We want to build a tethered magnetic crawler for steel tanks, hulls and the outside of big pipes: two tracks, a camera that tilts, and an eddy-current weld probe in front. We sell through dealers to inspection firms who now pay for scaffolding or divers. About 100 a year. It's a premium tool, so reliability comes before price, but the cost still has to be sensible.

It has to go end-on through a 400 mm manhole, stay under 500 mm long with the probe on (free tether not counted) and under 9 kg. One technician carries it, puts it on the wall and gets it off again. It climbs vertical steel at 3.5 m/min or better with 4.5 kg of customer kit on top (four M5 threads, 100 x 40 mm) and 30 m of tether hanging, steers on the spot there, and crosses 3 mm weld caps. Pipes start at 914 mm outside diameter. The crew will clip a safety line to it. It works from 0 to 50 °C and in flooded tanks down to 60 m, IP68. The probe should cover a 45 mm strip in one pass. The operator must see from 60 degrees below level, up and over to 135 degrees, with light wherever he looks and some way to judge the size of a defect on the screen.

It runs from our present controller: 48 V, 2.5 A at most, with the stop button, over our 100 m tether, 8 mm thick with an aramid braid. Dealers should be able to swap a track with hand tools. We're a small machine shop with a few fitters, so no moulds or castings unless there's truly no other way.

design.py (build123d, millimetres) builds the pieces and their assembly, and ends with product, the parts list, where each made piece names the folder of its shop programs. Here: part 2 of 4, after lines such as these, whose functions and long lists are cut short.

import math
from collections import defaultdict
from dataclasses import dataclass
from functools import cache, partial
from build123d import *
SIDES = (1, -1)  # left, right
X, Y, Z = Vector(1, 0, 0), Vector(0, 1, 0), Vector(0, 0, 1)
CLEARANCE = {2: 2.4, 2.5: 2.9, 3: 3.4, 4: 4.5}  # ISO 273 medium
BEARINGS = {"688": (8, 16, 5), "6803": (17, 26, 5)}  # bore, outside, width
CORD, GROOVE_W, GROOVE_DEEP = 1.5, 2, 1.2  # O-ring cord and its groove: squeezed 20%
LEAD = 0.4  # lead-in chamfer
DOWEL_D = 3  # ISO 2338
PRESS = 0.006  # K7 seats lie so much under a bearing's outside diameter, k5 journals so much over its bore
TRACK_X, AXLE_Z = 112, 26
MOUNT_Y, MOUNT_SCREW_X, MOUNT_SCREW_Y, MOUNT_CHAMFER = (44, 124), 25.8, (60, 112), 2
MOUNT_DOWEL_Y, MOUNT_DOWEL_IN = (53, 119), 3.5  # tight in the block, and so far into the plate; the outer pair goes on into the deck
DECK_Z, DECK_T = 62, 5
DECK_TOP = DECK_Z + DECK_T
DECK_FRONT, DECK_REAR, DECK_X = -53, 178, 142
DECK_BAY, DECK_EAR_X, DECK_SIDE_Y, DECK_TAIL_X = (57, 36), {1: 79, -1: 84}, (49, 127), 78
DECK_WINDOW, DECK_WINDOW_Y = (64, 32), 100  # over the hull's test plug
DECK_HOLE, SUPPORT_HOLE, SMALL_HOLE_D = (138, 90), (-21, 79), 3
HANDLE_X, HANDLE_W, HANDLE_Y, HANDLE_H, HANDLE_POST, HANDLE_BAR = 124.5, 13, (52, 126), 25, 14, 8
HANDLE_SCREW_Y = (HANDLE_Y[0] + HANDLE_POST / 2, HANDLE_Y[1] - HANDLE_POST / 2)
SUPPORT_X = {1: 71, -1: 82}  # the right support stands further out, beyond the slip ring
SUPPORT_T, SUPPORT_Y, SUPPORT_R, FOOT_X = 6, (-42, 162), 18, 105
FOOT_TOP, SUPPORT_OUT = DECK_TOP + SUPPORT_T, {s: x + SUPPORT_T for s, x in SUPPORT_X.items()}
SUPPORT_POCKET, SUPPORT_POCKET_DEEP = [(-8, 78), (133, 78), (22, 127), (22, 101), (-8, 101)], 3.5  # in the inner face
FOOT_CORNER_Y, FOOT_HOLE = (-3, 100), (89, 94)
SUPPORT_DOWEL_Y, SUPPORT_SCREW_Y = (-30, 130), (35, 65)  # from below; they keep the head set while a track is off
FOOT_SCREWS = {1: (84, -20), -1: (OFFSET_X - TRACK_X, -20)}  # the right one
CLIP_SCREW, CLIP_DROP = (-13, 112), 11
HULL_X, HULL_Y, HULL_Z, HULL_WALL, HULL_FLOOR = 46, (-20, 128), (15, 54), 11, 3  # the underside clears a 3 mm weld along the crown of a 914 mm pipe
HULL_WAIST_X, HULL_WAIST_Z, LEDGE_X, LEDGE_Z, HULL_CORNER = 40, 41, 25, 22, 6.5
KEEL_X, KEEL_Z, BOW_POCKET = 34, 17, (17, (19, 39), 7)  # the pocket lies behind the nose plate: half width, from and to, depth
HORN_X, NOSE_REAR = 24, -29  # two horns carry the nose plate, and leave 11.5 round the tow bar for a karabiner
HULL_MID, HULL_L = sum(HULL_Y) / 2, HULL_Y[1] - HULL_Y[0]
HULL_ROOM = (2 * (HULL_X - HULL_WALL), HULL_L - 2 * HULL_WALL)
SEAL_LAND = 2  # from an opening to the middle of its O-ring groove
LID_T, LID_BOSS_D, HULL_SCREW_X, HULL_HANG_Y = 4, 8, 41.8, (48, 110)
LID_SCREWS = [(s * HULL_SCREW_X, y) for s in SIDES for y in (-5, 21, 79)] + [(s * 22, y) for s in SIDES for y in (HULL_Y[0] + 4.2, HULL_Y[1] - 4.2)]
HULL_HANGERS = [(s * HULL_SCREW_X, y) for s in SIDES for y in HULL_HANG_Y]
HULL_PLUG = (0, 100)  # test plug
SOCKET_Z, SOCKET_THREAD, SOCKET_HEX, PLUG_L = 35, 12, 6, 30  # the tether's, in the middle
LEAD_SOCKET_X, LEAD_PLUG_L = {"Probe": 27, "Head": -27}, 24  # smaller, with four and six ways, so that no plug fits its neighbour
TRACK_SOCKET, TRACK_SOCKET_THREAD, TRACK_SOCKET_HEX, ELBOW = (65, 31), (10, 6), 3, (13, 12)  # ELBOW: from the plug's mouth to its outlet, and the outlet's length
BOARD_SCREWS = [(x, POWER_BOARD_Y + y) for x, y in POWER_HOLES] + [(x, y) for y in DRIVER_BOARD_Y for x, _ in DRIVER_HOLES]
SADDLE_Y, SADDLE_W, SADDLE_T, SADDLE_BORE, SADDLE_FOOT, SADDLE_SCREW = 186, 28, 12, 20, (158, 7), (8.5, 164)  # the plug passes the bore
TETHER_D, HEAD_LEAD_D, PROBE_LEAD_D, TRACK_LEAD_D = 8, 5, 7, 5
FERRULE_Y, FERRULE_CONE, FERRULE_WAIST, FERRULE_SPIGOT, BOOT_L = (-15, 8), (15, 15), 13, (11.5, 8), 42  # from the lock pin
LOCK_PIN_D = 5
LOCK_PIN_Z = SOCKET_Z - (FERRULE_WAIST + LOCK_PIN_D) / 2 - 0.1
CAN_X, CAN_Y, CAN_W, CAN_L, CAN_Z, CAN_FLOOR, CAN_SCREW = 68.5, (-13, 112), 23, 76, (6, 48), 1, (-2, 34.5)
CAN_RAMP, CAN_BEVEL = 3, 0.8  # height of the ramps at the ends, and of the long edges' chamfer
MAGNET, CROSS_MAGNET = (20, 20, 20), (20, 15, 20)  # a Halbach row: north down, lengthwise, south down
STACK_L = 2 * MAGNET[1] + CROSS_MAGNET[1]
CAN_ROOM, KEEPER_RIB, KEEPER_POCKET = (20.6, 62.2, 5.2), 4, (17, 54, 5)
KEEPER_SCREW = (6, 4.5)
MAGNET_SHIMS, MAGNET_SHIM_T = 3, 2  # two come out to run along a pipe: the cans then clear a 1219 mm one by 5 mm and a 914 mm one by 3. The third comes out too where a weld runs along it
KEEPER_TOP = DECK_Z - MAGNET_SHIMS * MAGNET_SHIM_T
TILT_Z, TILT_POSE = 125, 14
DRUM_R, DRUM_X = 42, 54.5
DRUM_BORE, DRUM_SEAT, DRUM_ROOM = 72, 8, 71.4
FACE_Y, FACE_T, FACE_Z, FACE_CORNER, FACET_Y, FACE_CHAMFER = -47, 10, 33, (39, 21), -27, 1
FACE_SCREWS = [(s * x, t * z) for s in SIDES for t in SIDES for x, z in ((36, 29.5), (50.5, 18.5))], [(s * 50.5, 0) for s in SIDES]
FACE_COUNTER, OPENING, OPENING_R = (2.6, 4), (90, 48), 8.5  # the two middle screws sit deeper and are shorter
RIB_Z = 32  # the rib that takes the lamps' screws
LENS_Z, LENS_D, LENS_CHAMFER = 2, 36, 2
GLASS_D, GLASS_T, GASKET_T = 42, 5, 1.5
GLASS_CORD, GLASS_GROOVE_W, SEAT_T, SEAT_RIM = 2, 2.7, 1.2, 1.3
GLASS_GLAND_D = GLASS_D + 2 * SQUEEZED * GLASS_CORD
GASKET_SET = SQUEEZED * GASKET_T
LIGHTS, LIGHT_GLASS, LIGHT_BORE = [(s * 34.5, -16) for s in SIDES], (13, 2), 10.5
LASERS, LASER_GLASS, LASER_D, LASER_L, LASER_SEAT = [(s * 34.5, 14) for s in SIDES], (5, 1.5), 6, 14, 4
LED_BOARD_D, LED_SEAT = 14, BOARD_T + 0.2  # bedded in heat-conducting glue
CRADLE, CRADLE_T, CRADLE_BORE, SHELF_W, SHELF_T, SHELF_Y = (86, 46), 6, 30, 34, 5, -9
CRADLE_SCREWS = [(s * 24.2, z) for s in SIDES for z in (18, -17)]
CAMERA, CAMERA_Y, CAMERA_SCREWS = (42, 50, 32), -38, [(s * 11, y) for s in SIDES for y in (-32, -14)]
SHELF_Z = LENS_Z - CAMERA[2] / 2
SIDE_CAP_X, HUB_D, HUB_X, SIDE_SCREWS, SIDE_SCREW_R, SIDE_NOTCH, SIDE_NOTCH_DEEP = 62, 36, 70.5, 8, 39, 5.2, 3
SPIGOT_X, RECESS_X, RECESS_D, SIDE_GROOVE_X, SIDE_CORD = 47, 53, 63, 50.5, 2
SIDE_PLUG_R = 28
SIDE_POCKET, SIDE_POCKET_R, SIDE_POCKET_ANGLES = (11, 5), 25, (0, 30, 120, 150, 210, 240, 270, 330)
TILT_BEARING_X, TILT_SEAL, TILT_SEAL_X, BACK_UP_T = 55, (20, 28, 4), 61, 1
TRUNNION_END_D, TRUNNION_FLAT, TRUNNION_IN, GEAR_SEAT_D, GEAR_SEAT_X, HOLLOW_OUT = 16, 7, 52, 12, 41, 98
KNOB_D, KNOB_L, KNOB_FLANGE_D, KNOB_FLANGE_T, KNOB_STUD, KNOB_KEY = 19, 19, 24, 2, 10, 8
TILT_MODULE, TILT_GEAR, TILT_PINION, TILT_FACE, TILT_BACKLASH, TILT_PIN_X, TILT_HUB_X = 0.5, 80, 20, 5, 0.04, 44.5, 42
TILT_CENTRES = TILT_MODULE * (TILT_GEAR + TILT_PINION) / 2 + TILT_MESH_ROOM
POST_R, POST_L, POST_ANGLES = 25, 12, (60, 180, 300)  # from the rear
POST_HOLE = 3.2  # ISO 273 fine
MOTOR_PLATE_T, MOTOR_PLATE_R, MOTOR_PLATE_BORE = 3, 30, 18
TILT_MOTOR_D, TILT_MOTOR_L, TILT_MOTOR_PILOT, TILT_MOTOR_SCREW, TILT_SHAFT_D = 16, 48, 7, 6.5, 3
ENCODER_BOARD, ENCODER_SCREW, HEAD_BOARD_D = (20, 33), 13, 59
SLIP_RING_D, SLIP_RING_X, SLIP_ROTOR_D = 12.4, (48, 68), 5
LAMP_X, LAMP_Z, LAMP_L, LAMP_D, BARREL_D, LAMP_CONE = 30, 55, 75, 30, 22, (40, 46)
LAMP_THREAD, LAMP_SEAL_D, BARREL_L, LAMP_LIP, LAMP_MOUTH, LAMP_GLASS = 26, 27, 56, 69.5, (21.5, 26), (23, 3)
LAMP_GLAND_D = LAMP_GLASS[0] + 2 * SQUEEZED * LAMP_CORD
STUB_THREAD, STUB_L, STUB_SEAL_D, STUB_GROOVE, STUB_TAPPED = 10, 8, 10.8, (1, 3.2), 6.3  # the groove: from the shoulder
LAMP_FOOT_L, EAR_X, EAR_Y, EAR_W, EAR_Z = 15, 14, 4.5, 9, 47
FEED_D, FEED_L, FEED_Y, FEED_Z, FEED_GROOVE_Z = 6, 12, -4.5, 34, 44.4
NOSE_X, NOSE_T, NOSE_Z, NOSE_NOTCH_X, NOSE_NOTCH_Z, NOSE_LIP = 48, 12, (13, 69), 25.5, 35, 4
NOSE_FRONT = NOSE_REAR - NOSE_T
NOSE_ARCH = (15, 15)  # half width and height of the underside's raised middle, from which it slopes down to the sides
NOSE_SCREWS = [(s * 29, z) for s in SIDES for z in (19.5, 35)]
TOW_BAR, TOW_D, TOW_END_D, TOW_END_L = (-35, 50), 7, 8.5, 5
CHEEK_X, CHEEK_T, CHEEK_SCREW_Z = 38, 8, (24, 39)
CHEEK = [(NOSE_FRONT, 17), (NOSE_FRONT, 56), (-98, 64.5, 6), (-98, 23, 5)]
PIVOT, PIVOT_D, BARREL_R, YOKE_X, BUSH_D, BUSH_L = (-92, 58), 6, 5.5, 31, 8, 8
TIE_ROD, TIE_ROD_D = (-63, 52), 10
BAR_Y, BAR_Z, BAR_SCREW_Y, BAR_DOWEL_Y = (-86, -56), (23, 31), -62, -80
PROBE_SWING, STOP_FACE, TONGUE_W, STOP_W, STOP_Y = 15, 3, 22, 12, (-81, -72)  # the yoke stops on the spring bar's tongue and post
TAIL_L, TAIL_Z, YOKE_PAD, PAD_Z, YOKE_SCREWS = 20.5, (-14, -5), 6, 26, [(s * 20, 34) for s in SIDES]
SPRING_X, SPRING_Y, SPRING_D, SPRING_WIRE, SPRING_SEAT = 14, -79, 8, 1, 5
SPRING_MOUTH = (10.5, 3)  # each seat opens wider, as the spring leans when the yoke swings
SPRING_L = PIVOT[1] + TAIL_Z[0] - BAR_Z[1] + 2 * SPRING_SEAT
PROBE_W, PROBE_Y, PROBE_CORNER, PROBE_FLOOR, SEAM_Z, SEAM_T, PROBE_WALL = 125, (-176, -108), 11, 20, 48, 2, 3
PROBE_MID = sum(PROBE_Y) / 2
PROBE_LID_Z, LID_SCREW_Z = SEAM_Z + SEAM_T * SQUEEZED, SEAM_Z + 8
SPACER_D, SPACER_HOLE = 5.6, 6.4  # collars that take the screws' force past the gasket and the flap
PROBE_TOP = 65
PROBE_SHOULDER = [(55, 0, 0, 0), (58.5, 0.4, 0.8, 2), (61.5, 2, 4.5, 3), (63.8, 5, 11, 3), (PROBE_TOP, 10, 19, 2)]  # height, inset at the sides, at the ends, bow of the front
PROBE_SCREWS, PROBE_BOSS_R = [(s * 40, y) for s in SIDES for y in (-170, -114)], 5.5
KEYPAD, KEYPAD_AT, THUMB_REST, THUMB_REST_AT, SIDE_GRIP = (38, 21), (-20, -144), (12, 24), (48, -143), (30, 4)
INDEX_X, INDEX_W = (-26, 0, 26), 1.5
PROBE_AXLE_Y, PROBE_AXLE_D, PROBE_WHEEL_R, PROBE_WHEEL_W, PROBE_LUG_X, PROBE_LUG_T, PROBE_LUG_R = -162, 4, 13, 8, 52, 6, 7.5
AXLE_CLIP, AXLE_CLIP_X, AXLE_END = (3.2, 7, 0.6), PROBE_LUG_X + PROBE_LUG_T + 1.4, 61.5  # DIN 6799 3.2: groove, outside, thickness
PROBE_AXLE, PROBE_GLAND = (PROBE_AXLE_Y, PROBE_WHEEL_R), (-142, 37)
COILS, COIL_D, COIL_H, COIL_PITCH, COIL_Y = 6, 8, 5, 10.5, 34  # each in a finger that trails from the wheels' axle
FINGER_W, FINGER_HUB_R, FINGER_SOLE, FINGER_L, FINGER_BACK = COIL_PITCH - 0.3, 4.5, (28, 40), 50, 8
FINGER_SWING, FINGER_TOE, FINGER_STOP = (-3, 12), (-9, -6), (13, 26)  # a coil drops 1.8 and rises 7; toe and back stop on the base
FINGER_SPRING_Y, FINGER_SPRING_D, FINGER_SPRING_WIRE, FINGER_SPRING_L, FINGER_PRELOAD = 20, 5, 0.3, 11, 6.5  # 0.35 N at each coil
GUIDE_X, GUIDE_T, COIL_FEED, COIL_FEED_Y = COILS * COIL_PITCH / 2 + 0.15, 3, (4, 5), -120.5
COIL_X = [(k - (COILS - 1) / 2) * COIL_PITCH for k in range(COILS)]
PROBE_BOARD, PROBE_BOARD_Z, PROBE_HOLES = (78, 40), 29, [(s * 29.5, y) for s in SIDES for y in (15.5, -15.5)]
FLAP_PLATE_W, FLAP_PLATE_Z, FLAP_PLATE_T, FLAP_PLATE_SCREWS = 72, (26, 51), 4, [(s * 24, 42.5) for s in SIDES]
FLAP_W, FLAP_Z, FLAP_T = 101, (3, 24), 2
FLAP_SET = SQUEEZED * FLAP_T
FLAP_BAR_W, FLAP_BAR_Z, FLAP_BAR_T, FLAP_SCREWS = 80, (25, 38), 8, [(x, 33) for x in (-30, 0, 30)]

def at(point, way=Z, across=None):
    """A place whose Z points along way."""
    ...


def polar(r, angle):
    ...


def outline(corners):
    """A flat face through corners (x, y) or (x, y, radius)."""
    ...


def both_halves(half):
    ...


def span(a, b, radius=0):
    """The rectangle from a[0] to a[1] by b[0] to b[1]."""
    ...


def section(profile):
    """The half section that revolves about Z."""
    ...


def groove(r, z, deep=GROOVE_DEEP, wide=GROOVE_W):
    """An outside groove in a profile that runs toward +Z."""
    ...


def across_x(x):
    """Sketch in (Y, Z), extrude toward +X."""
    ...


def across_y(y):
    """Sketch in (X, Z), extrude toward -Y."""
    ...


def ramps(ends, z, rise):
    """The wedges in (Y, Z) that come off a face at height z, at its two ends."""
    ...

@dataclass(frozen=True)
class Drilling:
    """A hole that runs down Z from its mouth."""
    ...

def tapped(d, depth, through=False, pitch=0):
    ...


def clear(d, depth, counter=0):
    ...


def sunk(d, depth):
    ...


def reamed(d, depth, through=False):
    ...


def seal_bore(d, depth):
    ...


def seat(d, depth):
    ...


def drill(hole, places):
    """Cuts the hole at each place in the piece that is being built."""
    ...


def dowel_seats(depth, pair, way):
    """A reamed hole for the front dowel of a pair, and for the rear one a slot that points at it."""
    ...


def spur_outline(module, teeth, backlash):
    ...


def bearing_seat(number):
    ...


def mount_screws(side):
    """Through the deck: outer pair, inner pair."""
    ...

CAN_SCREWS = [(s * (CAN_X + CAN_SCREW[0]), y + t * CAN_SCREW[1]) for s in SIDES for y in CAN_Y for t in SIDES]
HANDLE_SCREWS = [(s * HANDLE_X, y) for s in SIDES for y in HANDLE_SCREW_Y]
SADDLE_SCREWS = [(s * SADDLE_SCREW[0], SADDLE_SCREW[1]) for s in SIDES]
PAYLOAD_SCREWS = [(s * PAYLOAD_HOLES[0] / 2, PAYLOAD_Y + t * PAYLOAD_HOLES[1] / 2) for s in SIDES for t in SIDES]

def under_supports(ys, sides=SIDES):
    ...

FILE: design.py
def make_deck():
    on_top = lambda points: [at((x, y, DECK_T)) for x, y in points]
    half = lambda s: [(s * x, y, r) for x, y, r in ((*DECK_BAY, 8), (DECK_BAY[0], DECK_FRONT, 4), (DECK_EAR_X[s], DECK_FRONT, 6), *[(DECK_X, y, 8) for y in DECK_SIDE_Y], (DECK_TAIL_X, DECK_REAR, 10))]
    with BuildPart() as deck:
        with BuildSketch():
            add(outline(half(1) + half(-1)[::-1]))
            with Locations((0, DECK_WINDOW_Y)):
                RectangleRounded(*DECK_WINDOW, 10, mode=Mode.SUBTRACT)
        extrude(amount=DECK_T)
        drill(clear(4, DECK_T), on_top([point for s in SIDES for pair in mount_screws(s) for point in pair]))
        drill(sunk(4, DECK_T), on_top(CAN_SCREWS + HULL_HANGERS))
        drill(tapped(4, DECK_T, True), on_top(HANDLE_SCREWS + SADDLE_SCREWS + list(FOOT_SCREWS.values())))
        drill(tapped(5, DECK_T, True), on_top(PAYLOAD_SCREWS))
        drill(Drilling(SMALL_HOLE_D, DECK_T, True), on_top([(s * DECK_HOLE[0], DECK_HOLE[1]) for s in SIDES]))
        drill(reamed(DOWEL_D, DECK_T, True), on_top(under_supports(SUPPORT_DOWEL_Y)))
        drill(sunk(3, DECK_T), [at((x, y, 0), -Z) for x, y in under_supports(SUPPORT_SCREW_Y)])
        for s in SIDES:
            dowel_seats(2.7, [(s * (TRACK_X + MOUNT_SCREW_X), y, 0) for y in MOUNT_DOWEL_Y], -Z)
    return deck.part


def make_handle():
    (front, rear), under = HANDLE_Y, HANDLE_H - HANDLE_BAR
    with BuildPart() as handle:
        with BuildSketch(across_x(-HANDLE_W / 2)):
            add(outline([(front, 0), (front + HANDLE_POST, 0), (front + HANDLE_POST, under, 4.5), (rear - HANDLE_POST, under, 4.5), (rear - HANDLE_POST, 0), (rear, 0), (rear, HANDLE_H, 2), (front, HANDLE_H, 2)]))
        extrude(amount=HANDLE_W)
        chamfer(handle.edges().group_by(Axis.X)[0] + handle.edges().group_by(Axis.X)[-1], 1.2)
        drill(sunk(4, HANDLE_H), [at((0, y, HANDLE_H)) for y in HANDLE_SCREW_Y])
    return handle.part


def tangent(point, turn):
    """Where a line from point touches the round top of a support."""
    away = math.degrees(math.atan2(point[1] - TILT_Z, point[0]))
    y, z = polar(SUPPORT_R, away + turn * math.degrees(math.acos(SUPPORT_R / math.dist(point, (0, TILT_Z)))))
    return y, TILT_Z + z


def support(side):
    front, rear, inside, heel = (SUPPORT_Y[0], FOOT_TOP), (SUPPORT_Y[1], FOOT_TOP), SUPPORT_X[side], SUPPORT_OUT[side] + 2
    foot = [(inside, front[0]), (heel, front[0]), (FOOT_X, FOOT_CORNER_Y[0], 6), (FOOT_X, FOOT_CORNER_Y[1], 6), (heel, rear[0]), (inside, rear[0])]
    from_below = lambda points: [at((x, y, DECK_TOP), -Z) for x, y in points]
    with BuildPart() as piece:
        with BuildSketch(Plane.XY.offset(DECK_TOP)):
            add(outline(foot))
        extrude(amount=SUPPORT_T)
        with BuildSketch(across_x(inside)):
            with BuildLine():
                Polyline(tangent(front, -1), front, rear, tangent(rear, 1))
                RadiusArc(tangent(front, -1), tangent(rear, 1), SUPPORT_R)
            make_face()
        extrude(amount=SUPPORT_T, dir=X)
        with BuildSketch(across_x(inside)):
            add(outline([(*corner, 5.5) for corner in SUPPORT_POCKET]))
        extrude(amount=SUPPORT_POCKET_DEEP, mode=Mode.SUBTRACT)
        if side < 0:
            mirror(about=Plane.YZ, mode=Mode.REPLACE)
        else:
            drill(Drilling(9, SUPPORT_T, True), from_below([FOOT_HOLE]))
            drill(tapped(4, SUPPORT_T, True), [at((inside, *CLIP_SCREW), -X)])
        drill(reamed(TRUNNION_END_D, SUPPORT_T, True), [at((side * inside, 0, TILT_Z), -side * X)])
        drill(tapped(4, SUPPORT_R - TRUNNION_FLAT, True), [at((side * (inside + SUPPORT_T / 2), 0, TILT_Z + SUPPORT_R))])
        drill(clear(4, SUPPORT_T), from_below([FOOT_SCREWS[side], *mount_screws(side)[1]]))
        drill(Drilling(SMALL_HOLE_D, SUPPORT_T, True), [at((side * inside, *SUPPORT_HOLE), -side * X)])
        dowel_seats(4.5, [(x, y, DECK_TOP) for x, y in under_supports(SUPPORT_DOWEL_Y, [side])], -Z)
        drill(tapped(3, 7.8), from_below(under_supports(SUPPORT_SCREW_Y, [side])))
    return piece.part


def make_left_support():
    return support(1)


def make_right_support():
    return support(-1)


def seal_groove(opening, corner):
    """The O-ring groove round a rounded opening."""
    with BuildSketch() as ring:
        for out, mode in ((SEAL_LAND + GROOVE_W / 2, Mode.ADD), (SEAL_LAND - GROOVE_W / 2, Mode.SUBTRACT)):
            RectangleRounded(opening[0] + 2 * out, opening[1] + 2 * out, corner + out, mode=mode)
    return ring.sketch


def make_hull():
    bottom, top = HULL_Z
    with BuildPart() as hull:
        for x, low, high in ((KEEL_X, bottom, KEEL_Z), (HULL_WAIST_X, KEEL_Z, HULL_WAIST_Z)):
            with BuildSketch(Plane.XY.offset(low)):
                add(outline(both_halves([(HORN_X, HULL_Y[0], HULL_CORNER), (HORN_X, NOSE_REAR, 1), (x, NOSE_REAR, 1), (x, HULL_Y[1], 4)])))
            extrude(amount=high - low)
        with BuildSketch(Plane.XY.offset(HULL_WAIST_Z)):
            add(span((-HULL_X, HULL_X), HULL_Y, 4))
        extrude(amount=top - HULL_WAIST_Z)
        with BuildSketch(across_y(HULL_Y[0])):
            add(span((-BOW_POCKET[0], BOW_POCKET[0]), BOW_POCKET[1], 6.5))
        extrude(amount=-BOW_POCKET[2], mode=Mode.SUBTRACT)
        for width, floor in ((HULL_ROOM[0], LEDGE_Z), (2 * LEDGE_X, bottom + HULL_FLOOR)):
            with BuildSketch(Plane.XY.offset(top)), Locations((0, HULL_MID)):
                RectangleRounded(width, HULL_ROOM[1], HULL_CORNER)
            extrude(amount=floor - top, mode=Mode.SUBTRACT)
        with BuildSketch(Plane.XY.offset(top)), Locations((0, HULL_MID)):
            add(seal_groove(HULL_ROOM, HULL_CORNER))
        extrude(amount=-GROOVE_DEEP, mode=Mode.SUBTRACT)
        drill(tapped(3, 7), [at((x, y, top)) for x, y in LID_SCREWS])
        drill(tapped(4, 8.2), [at((x, y, top)) for x, y in HULL_HANGERS])
        drill(tapped(2.5, 4.1), [at((x, y, LEDGE_Z)) for x, y in BOARD_SCREWS])
        drill(tapped(4, 7.2), [at((x, NOSE_REAR, z), -Y) for x, z in NOSE_SCREWS])
        drill(tapped(SOCKET_THREAD, HULL_WALL, True, pitch=1.5), [at((0, HULL_Y[1], SOCKET_Z), Y)])  # M12 x 1.5 bulkhead socket
        drill(tapped(TRACK_SOCKET_THREAD[0], HULL_WALL + 1.5, True, pitch=1), [at((x, HULL_Y[1], SOCKET_Z), Y) for x in LEAD_SOCKET_X.values()])
        drill(tapped(TRACK_SOCKET_THREAD[0], HULL_WAIST_X - HULL_ROOM[0] / 2, True, pitch=1), [at((s * HULL_WAIST_X, *TRACK_SOCKET), s * X) for s in SIDES])  # M10 x 1 bulkhead sockets
    return hull.part


def make_hull_lid():
    boss = DECK_Z - HULL_Z[1]
    with BuildPart() as lid:
        with BuildSketch():
            add(span((-HULL_X, HULL_X), HULL_Y, 4))
        extrude(amount=LID_T)
        with BuildSketch(), Locations(*HULL_HANGERS):
            Circle(LID_BOSS_D / 2)
        extrude(amount=boss)
        drill(sunk(3, LID_T), [at((x, y, LID_T)) for x, y in LID_SCREWS])
        drill(clear(4, boss), [at((x, y, boss)) for x, y in HULL_HANGERS])
        drill(tapped(4, LID_T, True), [at((*HULL_PLUG, LID_T))])
    return lid.part


def make_tether_saddle():
    (toe, foot), front, rear, low = SADDLE_FOOT, SADDLE_Y - SADDLE_T / 2, SADDLE_Y + SADDLE_T / 2, SOCKET_Z - SADDLE_W / 2
    with BuildPart() as saddle:
        with BuildSketch(across_x(-SADDLE_W / 2)):
            add(outline([(toe, DECK_Z), (toe, DECK_Z - foot, 1), (front, DECK_Z - foot, 5.5), (front, low, 3), (rear, low, 3), (rear, DECK_Z, rear - DECK_REAR)]))
        extrude(amount=SADDLE_W)
        drill(Drilling(SADDLE_BORE, SADDLE_T, True, flat=True, sink=SADDLE_BORE + 1.5), [at((0, rear, SOCKET_Z), Y)])
        drill(Drilling(LOCK_PIN_D + 0.1, SADDLE_W, True), [at((SADDLE_W / 2, SADDLE_Y, LOCK_PIN_Z), X)])
        drill(clear(4, foot), [at((x, y, DECK_Z)) for x, y in SADDLE_SCREWS])
    return saddle.part


def tether_ferrule_profile():
    (front, rear), (mouth, cone), (spigot, length), r, bore = FERRULE_Y, FERRULE_CONE, FERRULE_SPIGOT, SADDLE_BORE / 2 - 0.1, TETHER_D / 2 + 0.1
    return [(mouth / 2, front), (r, front, 1), *groove(r, 0, r - FERRULE_WAIST / 2, LOCK_PIN_D + 0.2), (r, rear, 0.5), (spigot / 2, rear), (spigot / 2, rear + length, LEAD), (bore, rear + length, LEAD), (bore, front + cone)]


def make_tether_ferrule():
    # The tether's aramid braid is spread in the cone and cast in epoxy, so that jacket and plug carry no pull. Braid and resin aren't drawn
    with BuildPart() as ferrule:
        revolve(section(tether_ferrule_profile()), Axis.Z)
    return ferrule.part


def make_magnet_can():
    height = CAN_Z[1] - CAN_Z[0]
    with BuildPart() as can:
        with BuildSketch():
            RectangleRounded(CAN_W, CAN_L, 2)
        extrude(amount=height)
        chamfer(can.faces().sort_by(Axis.Z)[0].edges(), CAN_BEVEL)
        with BuildSketch(across_x(0)):
            add(ramps((-CAN_L / 2, CAN_L / 2), 0, CAN_RAMP))
        extrude(amount=CAN_W, both=True, mode=Mode.SUBTRACT)
        with BuildSketch(Plane.XY.offset(CAN_FLOOR)):
            RectangleRounded(*CAN_ROOM)
        extrude(amount=height, mode=Mode.SUBTRACT)
        drill(tapped(4, 13.2), [at((CAN_SCREW[0], t * CAN_SCREW[1], height)) for t in SIDES])  # deep enough with the shims out
    return can.part


def make_magnet_keeper():
    height = KEEPER_TOP - CAN_Z[1]
    with BuildPart() as keeper:
        with BuildSketch():
            RectangleRounded(CAN_W, CAN_L, 3)
        extrude(amount=height)
        with BuildSketch(Plane.XY.offset(height)):
            RectangleRounded(*KEEPER_POCKET[:2], 6.5)
        extrude(amount=-KEEPER_POCKET[2], mode=Mode.SUBTRACT)
        with BuildSketch():
            RectangleRounded(KEEPER_RIB, STACK_L, 1)
        extrude(amount=CAN_Z[0] + CAN_FLOOR + MAGNET[2] + 0.5 - CAN_Z[1])
        drill(clear(4, height), [at((CAN_SCREW[0], t * CAN_SCREW[1], height)) for t in SIDES])
        drill(tapped(3, 7), [at((KEEPER_SCREW[0], t * CAN_L / 2, KEEPER_SCREW[1]), t * Y) for t in SIDES])
    return keeper.part


def make_magnet_shim():
    with BuildPart() as shim:
        with BuildSketch():
            RectangleRounded(CAN_W, CAN_L, 3)
            with Locations(*[(CAN_SCREW[0], t * CAN_SCREW[1]) for t in SIDES]):
                Circle(CLEARANCE[4] / 2, mode=Mode.SUBTRACT)
        extrude(amount=MAGNET_SHIM_T)
    return shim.part


def block(width, length, height):
    with BuildPart() as piece:
        Box(width, length, height, align=(Align.CENTER, Align.CENTER, Align.MIN))
    return piece.part


# ================================================================ head
def facet(s, t):
    """The plane of one of the four slanted corners, looking outward."""
    a, b, c = Vector(s * FACE_CORNER[0], FACE_Y, t * FACE_Z), Vector(s * DRUM_X, FACE_Y, t * FACE_CORNER[1]), Vector(s * DRUM_X, FACET_Y, t * FACE_Z)
    return Plane(origin=(a + b + c) / 3, z_dir=(b - a).cross(c - a) * (s * t))


SIDE_SCREW_SPOTS = [polar(SIDE_SCREW_R, k * 360 / SIDE_SCREWS) for k in range(SIDE_SCREWS)]
POSTS = [polar(POST_R, a) for a in POST_ANGLES]


def make_head_housing():
    with BuildPart() as housing:
        with BuildSketch(across_x(-DRUM_X)) as outside:
            Circle(DRUM_R)
            add(span((FACE_Y, 0), (-FACE_Z, FACE_Z)))
            fillet([v for v in outside.vertices() if FACE_Y + 1 < v.X < -1], 8.5)
        extrude(amount=2 * DRUM_X)
        with BuildSketch(across_x(-DRUM_X)) as room:
            Circle(DRUM_ROOM / 2)
            add(span((-DRUM_R, DRUM_R), (RIB_Z, DRUM_R)), mode=Mode.SUBTRACT)
            fillet([v for v in room.vertices() if v.Y > 1], 8.5)
        extrude(amount=2 * DRUM_X, mode=Mode.SUBTRACT)
        drill(seal_bore(DRUM_BORE, DRUM_SEAT), [at((s * DRUM_X, 0, 0), s * X) for s in SIDES])
        with BuildSketch(across_y(FACE_Y)):
            RectangleRounded(*OPENING, OPENING_R)
        extrude(amount=FACE_Y / 2, mode=Mode.SUBTRACT)
        with BuildSketch(across_y(FACE_Y)):
            add(seal_groove(OPENING, OPENING_R))
        extrude(amount=-GROOVE_DEEP, mode=Mode.SUBTRACT)
        for s in SIDES:
            for t in SIDES:
                split(bisect_by=facet(s, t), keep=Keep.BOTTOM)
        drill(tapped(2.5, 6.3), [at((s * DRUM_X, y, z), s * X) for s in SIDES for y, z in SIDE_SCREW_SPOTS])
        for screws, depth in zip(FACE_SCREWS, (5.4, 4.7)):
            drill(tapped(2.5, depth), [at((x, FACE_Y, z), -Y) for x, z in screws])
        drill(tapped(3, 5.9), [at((s * LAMP_X + t * EAR_X, EAR_Y, DRUM_R)) for s in SIDES for t in SIDES])
        drill(Drilling(FEED_D + 0.1, DRUM_R - RIB_Z, True), [at((s * LAMP_X, FEED_Y, DRUM_R)) for s in SIDES])
    return housing.part


WINDOW_ROOM = SEAT_T + GLASS_T + GASKET_SET


def make_faceplate():
    half = [(FACE_CORNER[0], -FACE_Z, 3), (DRUM_X, -FACE_CORNER[1], 3), (DRUM_X, FACE_CORNER[1], 3), (FACE_CORNER[0], FACE_Z, 3)]
    front, back = (lambda points: [at((x, -FACE_T, z), -Y) for x, z in points]), (lambda points: [at((x, 0, z), Y) for x, z in points])
    with BuildPart() as plate:
        with BuildSketch(across_y(0)):
            add(outline(both_halves(half)))
        extrude(amount=FACE_T)
        chamfer(plate.faces().sort_by(Axis.Y)[0].edges(), FACE_CHAMFER / 2)
        drill(Drilling(LENS_D, FACE_T, True, flat=True, sink=LENS_D + 2 * LENS_CHAMFER), front([(0, LENS_Z)]))
        drill(seat(GLASS_D + 0.4, WINDOW_ROOM), back([(0, LENS_Z)]))
        drill(seal_bore(GLASS_GLAND_D, SEAT_T + SEAT_RIM + GLASS_GROOVE_W), back([(0, LENS_Z)]))
        drill(Drilling(LIGHT_BORE, FACE_T, True, counter=(LIGHT_GLASS[0] + 0.2, LIGHT_GLASS[1] + 0.5)), front(LIGHTS))
        drill(seat(LED_BOARD_D + 0.2, LED_SEAT), back(LIGHTS))
        drill(Drilling(3, FACE_T, True, counter=(LASER_GLASS[0] + 0.2, LASER_GLASS[1] + 0.5)), front(LASERS))
        drill(seat(LASER_D + 0.1, LASER_SEAT), back(LASERS))
        for screws, depth in zip(FACE_SCREWS, FACE_COUNTER):
            drill(clear(2.5, FACE_T, counter=depth), front(screws))
        drill(tapped(3, 6.8), back(CRADLE_SCREWS))
    return plate.part


def make_camera_cradle():
    front = lambda points: [at((x, 0, z), -Y) for x, z in points]
    with BuildPart() as cradle:
        with BuildSketch(across_y(0)):
            RectangleRounded(*CRADLE, OPENING_R - 1)
            with Locations((0, LENS_Z)):
                Circle(CRADLE_BORE / 2, mode=Mode.SUBTRACT)
        extrude(amount=-CRADLE_T)
        with BuildSketch(across_y(CRADLE_T)):
            add(span((-SHELF_W / 2, SHELF_W / 2), (SHELF_Z - SHELF_T, SHELF_Z), 1))
        extrude(amount=FACE_Y + CRADLE_T - SHELF_Y)
        drill(clear(3, CRADLE_T), front(CRADLE_SCREWS))
        drill(Drilling(LIGHT_BORE, CRADLE_T, True), front(LIGHTS))
        drill(Drilling(LASER_D + 0.3, CRADLE_T, True), front(LASERS))
        drill(clear(2, SHELF_T), [at((x, y - FACE_Y, SHELF_Z - SHELF_T), -Z) for x, y in CAMERA_SCREWS])
    return cradle.part


def washer(bore, outside, thickness):
    with BuildPart() as ring:
        with BuildSketch():
            Circle(outside / 2)
            Circle(bore / 2, mode=Mode.SUBTRACT)
        extrude(amount=thickness)
    return ring.part


def make_window_gasket():
    return washer(LENS_D, GLASS_D, GASKET_T)


def window_seat_profile():
    glass, outside, top = GLASS_D / 2 + 0.1, GLASS_GLAND_D / 2 - 0.05, SEAT_T + SEAT_RIM
    return [(CRADLE_BORE / 2 + 1, 0), (outside, 0), (outside, top, 0.2), (glass, top, 0.2), (glass, SEAT_T), (CRADLE_BORE / 2 + 1, SEAT_T)]


def make_window_seat():
    with BuildPart() as ring:
        revolve(section(window_seat_profile()), Axis.Z)
    return ring.part


def make_lamp_gasket():
    return washer(LAMP_MOUTH[0] - 0.5, LAMP_GLAND_D - 0.1, GASKET_T)


def side_cap_profile():
    spigot, (bearing_d, _) = DRUM_BORE / 2 - 0.03, bearing_seat("6803")
    return [(RECESS_D / 2, SPIGOT_X, 0.5), (spigot, SPIGOT_X, 0.8), *groove(spigot, SIDE_GROOVE_X, 0.8 * SIDE_CORD, 2.7), (spigot, DRUM_X), (DRUM_R, DRUM_X, 0.4), (DRUM_R, SIDE_CAP_X, 1),
            (HUB_D / 2, SIDE_CAP_X), (HUB_D / 2, HUB_X, 0.6), (TILT_SEAL[1] / 2, HUB_X, 0.6), (TILT_SEAL[1] / 2, TILT_SEAL_X), (bearing_d / 2, TILT_SEAL_X, LEAD), (bearing_d / 2, TILT_BEARING_X),
            (bearing_d / 2 - 1.2, TILT_BEARING_X), (bearing_d / 2 - 1.2, RECESS_X), (RECESS_D / 2, RECESS_X)]


def make_side_cap():
    """Its X points to the rear of the head."""
    floor = SIDE_CAP_X - SIDE_NOTCH_DEEP
    with BuildPart() as cap:
        revolve(section(side_cap_profile()), Axis.Z)
        with BuildSketch(Plane.XY.offset(floor)):
            with PolarLocations(SIDE_SCREW_R + SIDE_NOTCH / 2, SIDE_SCREWS):
                SlotCenterToCenter(SIDE_NOTCH, SIDE_NOTCH)
        extrude(amount=SIDE_NOTCH_DEEP, mode=Mode.SUBTRACT)
        drill(clear(2.5, floor - DRUM_X), [at((x, y, floor)) for x, y in SIDE_SCREW_SPOTS])
        drill(tapped(4, SIDE_CAP_X - RECESS_X, True), [at((0, SIDE_PLUG_R, SIDE_CAP_X))])  # test plug
        drill(tapped(3, 5.8), [at((x, y, RECESS_X), -Z) for x, y in POSTS])
        drill(seat(*SIDE_POCKET), [at((*polar(SIDE_POCKET_R, a), RECESS_X), -Z) for a in SIDE_POCKET_ANGLES])
    return cap.part


def trunnion_middle(side, stock):
    journal, seal, shoulder = (BEARINGS["6803"][0] + PRESS) / 2 + stock, TILT_SEAL[0] / 2 + stock, TILT_BEARING_X + BEARINGS["6803"][2]
    return [(journal, TRUNNION_IN, LEAD + stock), (journal, shoulder), (seal, shoulder, LEAD + stock), (seal, SUPPORT_X[side]), (TRUNNION_END_D / 2 - 0.01, SUPPORT_X[side])]


def gear_trunnion_profile(stock=0):
    r, end = GEAR_SEAT_D / 2 - 0.01, SUPPORT_OUT[1] - 0.2
    return [(0, GEAR_SEAT_X), (r, GEAR_SEAT_X, LEAD), (r, TRUNNION_IN), *trunnion_middle(1, stock), (TRUNNION_END_D / 2 - 0.01, end, LEAD), (0, end)]


def hollow_trunnion_profile(stock=0):
    r, bore, relief = TRUNNION_END_D / 2, SLIP_RING_D / 2 + 0.05, SUPPORT_OUT[-1] - 0.5
    return [(bore, TRUNNION_IN, LEAD), *trunnion_middle(-1, stock), (r - 0.01, relief), (r - 0.8, relief), (r - 0.8, relief + 2), (r, relief + 2), (r, HOLLOW_OUT, 0.7), (4.5, HOLLOW_OUT), (4.5, SLIP_RING_X[1]), (bore, SLIP_RING_X[1])]


def trunnion_flat(side):
    """For the set screw in the support."""
    return span((TRUNNION_FLAT, TRUNNION_END_D), (SUPPORT_X[side] + 0.5, SUPPORT_OUT[side]))


def make_gear_trunnion():
    with BuildPart() as trunnion:
        revolve(section(gear_trunnion_profile()), Axis.Z)
        extrude(Plane.XZ * trunnion_flat(1), amount=TRUNNION_END_D, both=True, mode=Mode.SUBTRACT)
        drill(seat(6.1, 2.5), [at((0, 0, GEAR_SEAT_X), -Z)])  # encoder magnet
        drill(tapped(KNOB_STUD, 13, pitch=1), [at((0, 0, SUPPORT_OUT[1] - 0.2))])
        drill(Drilling(2, GEAR_SEAT_D, True), [at((GEAR_SEAT_D / 2, 0, TILT_PIN_X + 0.5), X)])
    return trunnion.part


def make_hollow_trunnion():
    with BuildPart() as trunnion:
        revolve(section(hollow_trunnion_profile()), Axis.Z)
        extrude(Plane.XZ * trunnion_flat(-1), amount=TRUNNION_END_D, both=True, mode=Mode.SUBTRACT)
        drill(tapped(10, 9, True, pitch=1), [at((0, 0, HOLLOW_OUT))])  # M10 x 1 cable gland
    return trunnion.part


def lock_knob_profile():
    r = KNOB_STUD / 2
    return [(0, -11), (r, -11, 0.7), (r, -2), (r - 0.8, -2), (r - 0.8, 0), (KNOB_FLANGE_D / 2, 0, 0.3), (KNOB_FLANGE_D / 2, KNOB_FLANGE_T, 0.6), (KNOB_D / 2, KNOB_FLANGE_T), (KNOB_D / 2, KNOB_L, 1.2), (0, KNOB_L)]


def make_lock_knob():
    """It draws the left trunnion's shoulder against its support."""
    with BuildPart() as knob:
        revolve(section(lock_knob_profile()), Axis.Z)
        drill(Drilling(KNOB_KEY, 11, sink=KNOB_KEY + 3), [at((0, 0, KNOB_L))])
        with BuildSketch(Plane.XY.offset(KNOB_L)):
            RegularPolygon(KNOB_KEY / 2 + 0.02, 6, major_radius=False)
        extrude(amount=-8, mode=Mode.SUBTRACT)
    return knob.part


def gear_blank(teeth, bore, hub):
    tip, front = TILT_MODULE * (teeth + 2) / 2, TRUNNION_IN - TILT_FACE
    return [(bore / 2, TILT_HUB_X, 0.3), (hub / 2, TILT_HUB_X, 0.3), (hub / 2, front), (tip, front), (tip, TRUNNION_IN), (bore / 2, TRUNNION_IN, 0.3)]


def tilt_gear_profile():
    return gear_blank(TILT_GEAR, GEAR_SEAT_D, 20)


def tilt_pinion_profile():
    return gear_blank(TILT_PINION, TILT_SHAFT_D, 8)


def tooth_gaps(teeth):
    with BuildSketch(Plane.XY.offset(TRUNNION_IN - TILT_FACE)) as gaps:
        Circle(TILT_MODULE * teeth)
        add(spur_outline(TILT_MODULE, teeth, TILT_BACKLASH), mode=Mode.SUBTRACT)
    return gaps.sketch


def make_tilt_gear():
    with BuildPart() as gear:
        revolve(section(tilt_gear_profile()), Axis.Z)
        extrude(tooth_gaps(TILT_GEAR), amount=TILT_FACE, dir=Z, mode=Mode.SUBTRACT)
        drill(Drilling(2, 20, True), [at((10, 0, TILT_PIN_X + 0.5), X)])
    return gear.part


def make_tilt_pinion():
    with BuildPart() as pinion:
        revolve(section(tilt_pinion_profile()), Axis.Z)
        extrude(tooth_gaps(TILT_PINION), amount=TILT_FACE, dir=Z, mode=Mode.SUBTRACT)
        drill(tapped(2.5, 3.2, True), [at((4, 0, TILT_PIN_X), X)])
    return pinion.part

def make_motor_plate():
    on_top = lambda points: [at((x, y, MOTOR_PLATE_T)) for x, y in points]
    with BuildPart() as plate:
        with BuildSketch() as face:
            Circle(MOTOR_PLATE_R)
            with Locations((TILT_CENTRES, 0)):
                Circle(9.5)
            fillet([v for v in face.vertices() if abs(v.Y) > 1], 3)
            Circle(MOTOR_PLATE_BORE / 2, mode=Mode.SUBTRACT)
        extrude(amount=MOTOR_PLATE_T)
        drill(Drilling(TILT_MOTOR_PILOT, MOTOR_PLATE_T, True, fit=True), on_top([(TILT_CENTRES, 0)]))
        drill(clear(2, MOTOR_PLATE_T), on_top([(TILT_CENTRES, t * TILT_MOTOR_SCREW) for t in SIDES]))
        drill(Drilling(POST_HOLE, MOTOR_PLATE_T, True), on_top(POSTS))
        drill(tapped(2, MOTOR_PLATE_T, True), on_top([(0, t * ENCODER_SCREW) for t in SIDES]))
    return plate.part


def lamp_barrel_profile():
    """Z runs forward from the rear of the lamp."""
    stub, thread, land, (cone, rim), rear = STUB_THREAD / 2, LAMP_THREAD / 2, LAMP_SEAL_D / 2 - 0.03, LAMP_CONE, LAMP_FOOT_L
    stub_root, root, board = STUB_SEAL_D / 2 - GROOVE_DEEP, LAMP_SEAL_D / 2 - GROOVE_DEEP, LED_BOARD_D / 2 + 0.1
    stub_land, (near, far) = STUB_SEAL_D / 2 - 0.03, (rear - z for z in STUB_GROOVE)
    return [(2.5, rear - STUB_L), (stub, rear - STUB_L, 0.7), (stub, far), (stub_root, far), (stub_root, near), (stub_land, near), (stub_land, rear),
            (BARREL_D / 2, rear, 0.3), (BARREL_D / 2, cone), (LAMP_D / 2, rim - 1), (LAMP_D / 2, rim),
            (land, rim), (land, rim + 1), (root, rim + 1), (root, rim + 3.5), (thread, rim + 3.5), (thread, BARREL_L, 0.7), (board, BARREL_L), (board, BARREL_L - LED_SEAT),
            (LIGHT_BORE / 2, BARREL_L - LED_SEAT), (LIGHT_BORE / 2, rear + 4), (2.5, rear + 4)]


def make_lamp_barrel():
    with BuildPart() as barrel:
        revolve(section(lamp_barrel_profile()), Axis.Z)
    return barrel.part


def lamp_bezel_profile():
    rim, bore, seal, gland = LAMP_CONE[1], LAMP_THREAD / 2 - 0.5, LAMP_SEAL_D / 2, LAMP_GLAND_D / 2
    return [(seal + 0.5, rim), (LAMP_D / 2, rim), (LAMP_D / 2, LAMP_L, 0.8), (LAMP_MOUTH[1] / 2, LAMP_L), (LAMP_MOUTH[0] / 2, LAMP_LIP + 1), (LAMP_MOUTH[0] / 2, LAMP_LIP),
            (gland, LAMP_LIP), (gland, LAMP_LIP - 5), (bore, LAMP_LIP - 6), (bore, rim + 3.5), (seal, rim + 3.5), (seal, rim + 1.2)]


def make_lamp_bezel():
    with BuildPart() as bezel:
        revolve(section(lamp_bezel_profile()), Axis.Z)
        drill(tapped(LAMP_THREAD, 8.5, True, pitch=1), [at((0, 0, LAMP_CONE[1] + 3.5), -Z)])
    return bezel.part


def make_lamp_foot():
    """It closes the barrel's rear end and sits on the drum."""
    r, front, low, mouth, seal = BARREL_D / 2, -LAMP_FOOT_L, DRUM_R - 4, DRUM_R - 1, STUB_GROOVE[1]
    with BuildPart() as foot:
        with BuildSketch(across_y(0)):
            add(outline([(-r, low), (r, low), (r, LAMP_Z + r, r), (-r, LAMP_Z + r, r)]))
        extrude(amount=LAMP_FOOT_L)
        with BuildSketch(Plane.XY.offset(low)), Locations((0, EAR_Y)):
            SlotCenterToCenter(2 * EAR_X, EAR_W)
        extrude(amount=EAR_Z - low)
        with Locations(at((0, 0, 0), X)):
            Cylinder(DRUM_R, 2 * LAMP_D, mode=Mode.SUBTRACT)
        drill(seal_bore(STUB_SEAL_D, seal), [at((0, front, LAMP_Z), -Y)])
        drill(tapped(STUB_THREAD, STUB_TAPPED, True, pitch=1), [at((0, front + seal, LAMP_Z), -Y)])
        drill(seat(STUB_THREAD - 1, LAMP_FOOT_L - seal - 1.5), [at((0, front + seal, LAMP_Z), -Y)])
        drill(clear(3, EAR_Z - low), [at((t * EAR_X, EAR_Y, low), -Z) for t in SIDES])
        drill(Drilling(FEED_D + 0.05, LAMP_Z - 2.5 - mouth, True, fit=True, sink=FEED_D + 2.3, angle=60), [at((0, FEED_Y, mouth), -Z)])
    return foot.part


# ================================================================ probe bracket and probe
def make_nose_plate():
    (bottom, top), rear = NOSE_Z, NOSE_REAR
    with BuildPart() as plate:
        with BuildSketch(across_y(rear)):
            add(outline(both_halves([NOSE_ARCH, (NOSE_X, bottom, 2), (NOSE_X, top, 3), (NOSE_NOTCH_X, top, 1), (NOSE_NOTCH_X, NOSE_NOTCH_Z, 5.5)])))
        extrude(amount=NOSE_T)
        with BuildSketch(across_y(rear)):  # room for the head's swing
            add(span((-NOSE_X, NOSE_X), (DECK_Z, top)))
        extrude(amount=NOSE_T - NOSE_LIP, mode=Mode.SUBTRACT)
        drill(clear(4, NOSE_T, counter=6), [at((x, NOSE_FRONT, z), -Y) for x, z in NOSE_SCREWS])
        drill(sunk(4, NOSE_T), [at((s * (CHEEK_X + CHEEK_T / 2), rear, z), Y) for s in SIDES for z in CHEEK_SCREW_Z])
        drill(clear(4, NOSE_X - NOSE_NOTCH_X, counter=4.5), [at((s * NOSE_X, *TOW_BAR), s * X) for s in SIDES])
    return plate.part


def rod_profile(d, length, stock=0):
    return [(0, -length / 2), (d / 2 + stock, -length / 2, 0.3 + stock), (d / 2 + stock, length / 2, 0.3 + stock), (0, length / 2)]


def tow_bar_profile():
    end, neck = NOSE_NOTCH_X, NOSE_NOTCH_X - TOW_END_L
    half = [(TOW_D / 2, neck), (TOW_END_D / 2, neck), (TOW_END_D / 2, end, 0.5), (0, end)]
    return [(c[0], -c[1], *c[2:]) for c in reversed(half)] + half


def tie(profile):
    """A rod with a thread in each end."""
    with BuildPart() as rod:
        revolve(section(profile), Axis.Z)
        drill(tapped(4, 9.2), [at((0, 0, s * profile[-1][1]), s * Z) for s in SIDES])
    return rod.part


def make_tow_bar():
    return tie(tow_bar_profile())


def make_tie_rod():
    return tie(rod_profile(TIE_ROD_D, 2 * CHEEK_X))


def make_pivot_rod():
    return tie(rod_profile(PIVOT_D, 2 * CHEEK_X))


def make_cheek():
    face = lambda points: [at((CHEEK_T / 2, y, z), X) for y, z in points]
    with BuildPart() as cheek:
        with BuildSketch(across_x(-CHEEK_T / 2)):
            add(outline(CHEEK))
        extrude(amount=CHEEK_T)
        drill(clear(4, CHEEK_T), face([PIVOT, TIE_ROD, (BAR_SCREW_Y, sum(BAR_Z) / 2)]))
        drill(Drilling(3, CHEEK_T, True), face([(BAR_DOWEL_Y, sum(BAR_Z) / 2)]))
        drill(tapped(4, 9.2), [at((0, NOSE_FRONT, z), Y) for z in CHEEK_SCREW_Z])
    return cheek.part


TAIL_STOP = (TAIL_L - STOP_FACE, TAIL_Z[0])  # where the yoke's two stop faces begin, from its pivot
PAD_STOP = (PROBE_Y[1] + YOKE_PAD - PIVOT[0], PAD_Z + STOP_FACE - PIVOT[1])
SPRING_POCKET = Drilling(SPRING_D + 0.5, SPRING_SEAT, flat=True, counter=SPRING_MOUTH)


def swung(point, angle):
    """Where a point of the yoke comes to."""
    return Vector(*PIVOT) + Vector(*point).rotate(Axis.Z, angle)


def make_spring_bar():
    ends = lambda y: [at((s * CHEEK_X, y, sum(BAR_Z) / 2), s * X) for s in SIDES]
    (front, rear), tip = BAR_Y, swung(PAD_STOP, PROBE_SWING).X
    with BuildPart() as bar:
        with BuildSketch(Plane.XY.offset(BAR_Z[0])):
            add(outline(both_halves([(TONGUE_W / 2, tip, 1), (TONGUE_W / 2, front, 6.5), (CHEEK_X, front), (CHEEK_X, rear)])))
        extrude(amount=BAR_Z[1] - BAR_Z[0])
        with BuildSketch(Plane.XY.offset(BAR_Z[1])):
            add(span((-STOP_W / 2, STOP_W / 2), STOP_Y, 1))
        extrude(amount=round(swung(TAIL_STOP, -PROBE_SWING).Y - BAR_Z[1], 2))
        drill(SPRING_POCKET, [at((s * SPRING_X, SPRING_Y, BAR_Z[1])) for s in SIDES])
        drill(tapped(4, 9.2), ends(BAR_SCREW_Y))
        drill(Drilling(3, 7), ends(BAR_DOWEL_Y))
    return bar.part


def make_probe_yoke():
    """From its pivot."""
    pad, low, r, slope = PROBE_Y[1] - PIVOT[0], PAD_Z - PIVOT[1], BARREL_R, STOP_FACE * math.tan(math.radians(PROBE_SWING))
    with BuildPart() as yoke:
        with BuildSketch(across_x(-YOKE_X)):
            add(outline([(pad, low), (pad + YOKE_PAD - slope, low), PAD_STOP, (pad + YOKE_PAD, TAIL_Z[0], 4.5), TAIL_STOP, (TAIL_L, TAIL_Z[0] + slope), (TAIL_L, TAIL_Z[1], 2),
                         (r, TAIL_Z[1], 4.5), (r, r, r), (-r, r, r), (-r, TAIL_Z[1], 4.5), (pad, TAIL_Z[1], 1)]))
        extrude(amount=2 * YOKE_X)
        drill(Drilling(BUSH_D, 2 * YOKE_X, True, fit=True), [at((YOKE_X, 0, 0), X)])
        drill(clear(4, YOKE_PAD), [at((x, pad, z - PIVOT[1]), -Y) for x, z in YOKE_SCREWS])
        drill(SPRING_POCKET, [at((s * SPRING_X, SPRING_Y - PIVOT[0], TAIL_Z[0]), -Z) for s in SIDES])
    return yoke.part


def pivot_bush_profile():
    bore, length = PIVOT_D / 2 + 0.06, CHEEK_X - YOKE_X - 0.2
    return [(bore, -BUSH_L, 0.2), (BUSH_D / 2 + 0.03, -BUSH_L, LEAD), (BUSH_D / 2 + 0.03, 0), (BARREL_R, 0, 0.6), (BARREL_R, length, LEAD), (bore, length, 0.2)]


def make_pivot_bush():
    with BuildPart() as bush:
        revolve(section(pivot_bush_profile()), Axis.Z)
    return bush.part


def make_probe_spring():
    return washer(SPRING_D - 2 * SPRING_WIRE, SPRING_D, SPRING_L)


def probe_plan(inset=0):
    return span((inset - PROBE_W / 2, PROBE_W / 2 - inset), (PROBE_Y[0] + inset, PROBE_Y[1] - inset), PROBE_CORNER - inset)


def probe_room():
    """The inside of base, gasket and lid at the seam, round a boss for each screw."""
    with BuildSketch() as room:
        add(probe_plan(PROBE_WALL))
        with Locations(*PROBE_SCREWS):
            Circle(PROBE_BOSS_R, mode=Mode.SUBTRACT)
        fillet([v for v in room.vertices() if abs(v.X) < PROBE_SCREWS[0][0] + PROBE_BOSS_R + 1 and min(abs(v.Y - y) for y in PROBE_Y) < PROBE_WALL + 0.1], 1.5)
    return room.sketch


def probe_rim():
    return probe_plan() - probe_room()


def make_probe_base():
    front, rear = PROBE_Y
    floor, well = PROBE_FLOOR + 2, (PROBE_LUG_X - PROBE_WHEEL_W - 1.5, PROBE_LUG_X)
    y, z = PROBE_AXLE
    with BuildPart() as base:
        extrude(Pos(0, 0, PROBE_FLOOR) * probe_plan(), amount=floor - PROBE_FLOOR)
        extrude(Pos(0, 0, floor) * probe_rim(), amount=SEAM_Z - floor)
        with BuildSketch(across_x(PROBE_LUG_X), across_x(-PROBE_LUG_X - PROBE_LUG_T)):
            add(outline([(y - PROBE_LUG_R, floor), (y - PROBE_LUG_R, z - PROBE_LUG_R, PROBE_LUG_R), (y + 4, z - PROBE_LUG_R, PROBE_LUG_R), (y + 22, floor)]))
        extrude(amount=PROBE_LUG_T)
        with BuildSketch(Plane.XY.offset(floor)):  # wheel arches
            for s in SIDES:
                add(span((s * (well[0] - 2), s * (well[1] + 2)), (front + 2, y + PROBE_WHEEL_R + 2)))
        extrude(amount=2 * PROBE_WHEEL_R + 2.5 - floor)
        with BuildSketch(across_x(well[0]), across_x(-well[1])), Locations(PROBE_AXLE):
            Circle(PROBE_WHEEL_R + 0.8)
        extrude(amount=well[1] - well[0], mode=Mode.SUBTRACT)
        with BuildSketch(across_x(GUIDE_X), across_x(-GUIDE_X - GUIDE_T)):  # guides beside the fingers
            add(outline([(y - 5, floor), (y - 5, z - 5, 5), (y + 4, z - 5, 5), (y + 30, floor)]))
            with Locations(PROBE_AXLE):
                Circle(PROBE_AXLE_D / 2 + 0.4, mode=Mode.SUBTRACT)
        extrude(amount=GUIDE_T)
        with BuildSketch(Plane.XY.offset(floor)), Locations((0, y + FINGER_SPRING_Y)):  # the rib that their springs sit in
            SlotOverall(2 * GUIDE_X, 2 * FINGER_SPRING_D)
        extrude(amount=z + FINGER_SPRING_L + 1.5 - floor)
        drill(seat(FINGER_SPRING_D + 1, z + FINGER_SPRING_L - PROBE_FLOOR), [at((x, y + FINGER_SPRING_Y, PROBE_FLOOR), -Z) for x in COIL_X])
        drill(Drilling(COIL_FEED[0] + 0.2, floor - PROBE_FLOOR, True), [at((x, COIL_FEED_Y, floor)) for x in COIL_X])
        with BuildSketch(Plane.XY.offset(floor)), Locations(*[(x, PROBE_MID + y) for x, y in PROBE_HOLES]):
            Circle(4)
        extrude(amount=PROBE_BOARD_Z - floor)
        with BuildSketch(Plane.XY.offset(floor)):  # pads for the inserts
            for x, _ in FLAP_PLATE_SCREWS:
                add(span((x - 4.5, x + 4.5), (front + 1, front + 7.5)))
            for x, _ in YOKE_SCREWS:
                add(span((x - 5, x + 5), (rear - 9.5, rear - 1)))
        extrude(amount=SEAM_Z - 0.5 - floor)
        drill(seat(4, 7), [at((x, y, SEAM_Z)) for x, y in PROBE_SCREWS])
        drill(seat(4, 6), [at((x, PROBE_MID + y, PROBE_BOARD_Z)) for x, y in PROBE_HOLES] + [at((x, front, z), -Y) for x, z in FLAP_PLATE_SCREWS])
        drill(seat(4, 1), [at((x, front, z), -Y) for x, z in FLAP_SCREWS])  # room for the flap screws' tips
        drill(seat(5, 7.5), [at((x, rear, z), Y) for x, z in YOKE_SCREWS])
        drill(Drilling(6, PROBE_LUG_T, True, fit=True), [at((s * (PROBE_LUG_X + PROBE_LUG_T), y, z), s * X) for s in SIDES])
        drill(Drilling(12.4, PROBE_WALL, True), [at((PROBE_W / 2, *PROBE_GLAND), X)])  # M12 x 1.5 cable gland
    return base.part


def make_probe_finger():
    """From the axle. It meets a weld with a ski of 16 degrees going forward, and of 22 going back."""
    (down, up), sole, back = FINGER_SWING, -PROBE_WHEEL_R, FINGER_BACK - PROBE_WHEEL_R
    stop = lambda ys, angle: [(y, (PROBE_FLOOR + sole - y * math.sin(math.radians(angle))) / math.cos(math.radians(angle))) for y in reversed(ys)]
    with BuildPart() as finger:
        with BuildSketch(across_x(-FINGER_W / 2)):
            add(outline([(FINGER_TOE[0], 3.5, 2), (-4, -3.6, 4), *[(y, sole, 8) for y in FINGER_SOLE], (FINGER_L, sole + 4, 2), (FINGER_L, back, 1), (FINGER_SOLE[0], back, 1),
                         *stop(FINGER_STOP, up), (-2, FINGER_HUB_R), *stop(FINGER_TOE, down)]))
        extrude(amount=FINGER_W)
        drill(Drilling(PROBE_AXLE_D + 0.1, FINGER_W, True, fit=True), [at((FINGER_W / 2, 0, 0), X)])
        drill(Drilling(2.5, FINGER_BACK, True, counter=(COIL_D + 0.2, COIL_H)), [at((0, COIL_Y, sole), -Z)])
        drill(seat(FINGER_SPRING_D + 1, FINGER_HUB_R), [at((0, FINGER_SPRING_Y, FINGER_HUB_R))])
    return finger.part


def make_finger_spring():
    return washer(FINGER_SPRING_D - 2 * FINGER_SPRING_WIRE, FINGER_SPRING_D, FINGER_SPRING_L)


def make_probe_gasket():
    with BuildPart() as gasket:
        with BuildSketch():
            add(probe_rim())
            with Locations(*PROBE_SCREWS):
                Circle(SPACER_HOLE / 2, mode=Mode.SUBTRACT)
        extrude(amount=SEAM_T)
    return gasket.part


def lid_section(z, side, end, bow):
    x, front, rear, r = PROBE_W / 2 - side, PROBE_Y[0] + end, PROBE_Y[1] - end, PROBE_CORNER - side / 3
    with BuildSketch(Plane.XY.offset(z)) as face:
        with BuildLine():
            Polyline((x, front), (x, rear), (-x, rear), (-x, front))
            ThreePointArc((-x, front), (0, front - bow - 0.01), (x, front))
        make_face()
        fillet(face.vertices(), r)
    return face.sketch


def make_probe_lid():
    roof = PROBE_TOP - 5.5
    with BuildPart() as lid:
        loft([lid_section(PROBE_LID_Z, 0, 0, 0), lid_section(*PROBE_SHOULDER[0])], ruled=True)
        loft([lid_section(*row) for row in PROBE_SHOULDER])
        with BuildSketch(Plane.XY.offset(PROBE_LID_Z)):
            add(probe_room())
        extrude(amount=roof - PROBE_LID_Z, mode=Mode.SUBTRACT)
        with BuildSketch(Plane.XY.offset(PROBE_TOP - 1.5)):
            with Locations(KEYPAD_AT):
                RectangleRounded(KEYPAD[0] + 1, KEYPAD[1] + 1, 4)
            with Locations(THUMB_REST_AT):
                RectangleRounded(*THUMB_REST, 4)
        extrude(amount=2, mode=Mode.SUBTRACT)
        with BuildSketch(Plane.XY.offset(roof)), Locations(KEYPAD_AT):  # for the keypad's tail
            SlotOverall(10, 3)
        extrude(amount=5, mode=Mode.SUBTRACT)
        with BuildSketch(across_x(PROBE_W / 2 - 1.2), across_x(-PROBE_W / 2 - 0.8)), Locations((PROBE_MID + 4, PROBE_LID_Z + 5.5)):
            SlotOverall(*SIDE_GRIP)
        extrude(amount=2, mode=Mode.SUBTRACT)
        for s, y in zip(SIDES, PROBE_Y):  # index lines: the array's middle and ends
            with BuildSketch(*[across_x(x - INDEX_W / 2) for x in INDEX_X]):
                add(outline([(y + s * dy, z) for dy, z in ((1.5, PROBE_TOP - 4.4), (8, PROBE_TOP - 1.9), (16, PROBE_TOP - 0.8), (16, PROBE_TOP + 1), (1.5, PROBE_TOP + 1))]))
            extrude(amount=INDEX_W, mode=Mode.SUBTRACT)
        with BuildSketch(Plane.XY.offset(SEAM_Z)), Locations(*PROBE_SCREWS):
            Circle(SPACER_D / 2)
        extrude(amount=PROBE_LID_Z - SEAM_Z)
        drill(clear(3, PROBE_TOP - SEAM_Z, counter=PROBE_TOP - LID_SCREW_Z), [at((x, y, PROBE_TOP)) for x, y in PROBE_SCREWS])
    return lid.part


def probe_wheel_profile():
    bore, r = PROBE_AXLE_D / 2 - 0.025, PROBE_WHEEL_R
    return [(bore, 0, 0.3), (r, 0, 1), (r, PROBE_WHEEL_W, 1), (4, PROBE_WHEEL_W), (4, PROBE_WHEEL_W + 0.5), (bore, PROBE_WHEEL_W + 0.5, 0.3)]


def make_probe_wheel():
    with BuildPart() as wheel:
        revolve(section(probe_wheel_profile()), Axis.Z)
    return wheel.part


def probe_axle_profile():
    r, (root, _, thickness) = PROBE_AXLE_D / 2, AXLE_CLIP
    half = [*groove(r, AXLE_CLIP_X + thickness / 2, r - root / 2, thickness + 0.05), (r, AXLE_END, LEAD), (0, AXLE_END)]
    return [(c[0], -c[1], *c[2:]) for c in reversed(half)] + half


def make_probe_axle():
    with BuildPart() as axle:
        revolve(section(probe_axle_profile()), Axis.Z)
    return axle.part


def make_flap_plate():
    on_top = lambda points: [at((x, z, FLAP_PLATE_T)) for x, z in points]
    with BuildPart() as plate:
        with BuildSketch():
            add(span((-FLAP_PLATE_W / 2, FLAP_PLATE_W / 2), FLAP_PLATE_Z, 3))
        extrude(amount=FLAP_PLATE_T)
        drill(clear(3, FLAP_PLATE_T), on_top(FLAP_PLATE_SCREWS))
        drill(tapped(3, FLAP_PLATE_T, True), on_top(FLAP_SCREWS))
    return plate.part


def make_flap():
    with BuildPart() as flap:
        with BuildSketch():
            add(outline(both_halves([(FLAP_W / 2, FLAP_Z[0], 0.5), (FLAP_W / 2, FLAP_Z[1], 1), (FLAP_BAR_W / 2, FLAP_Z[1], 1), (FLAP_BAR_W / 2, FLAP_BAR_Z[1], 1)])))
            with Locations(*FLAP_SCREWS):
                Circle(SPACER_HOLE / 2, mode=Mode.SUBTRACT)
        extrude(amount=FLAP_T)
    return flap.part


def make_flap_bar():
    with BuildPart() as bar:
        with BuildSketch():
            add(span((-FLAP_BAR_W / 2, FLAP_BAR_W / 2), FLAP_BAR_Z, 1))
        extrude(amount=FLAP_BAR_T)
        with BuildSketch(), Locations(*FLAP_SCREWS):
            Circle(SPACER_D / 2)
        extrude(amount=-FLAP_SET)
        drill(clear(3, FLAP_BAR_T + FLAP_SET), [at((x, z, -FLAP_SET), -Z) for x, z in FLAP_SCREWS])
    return bar.part
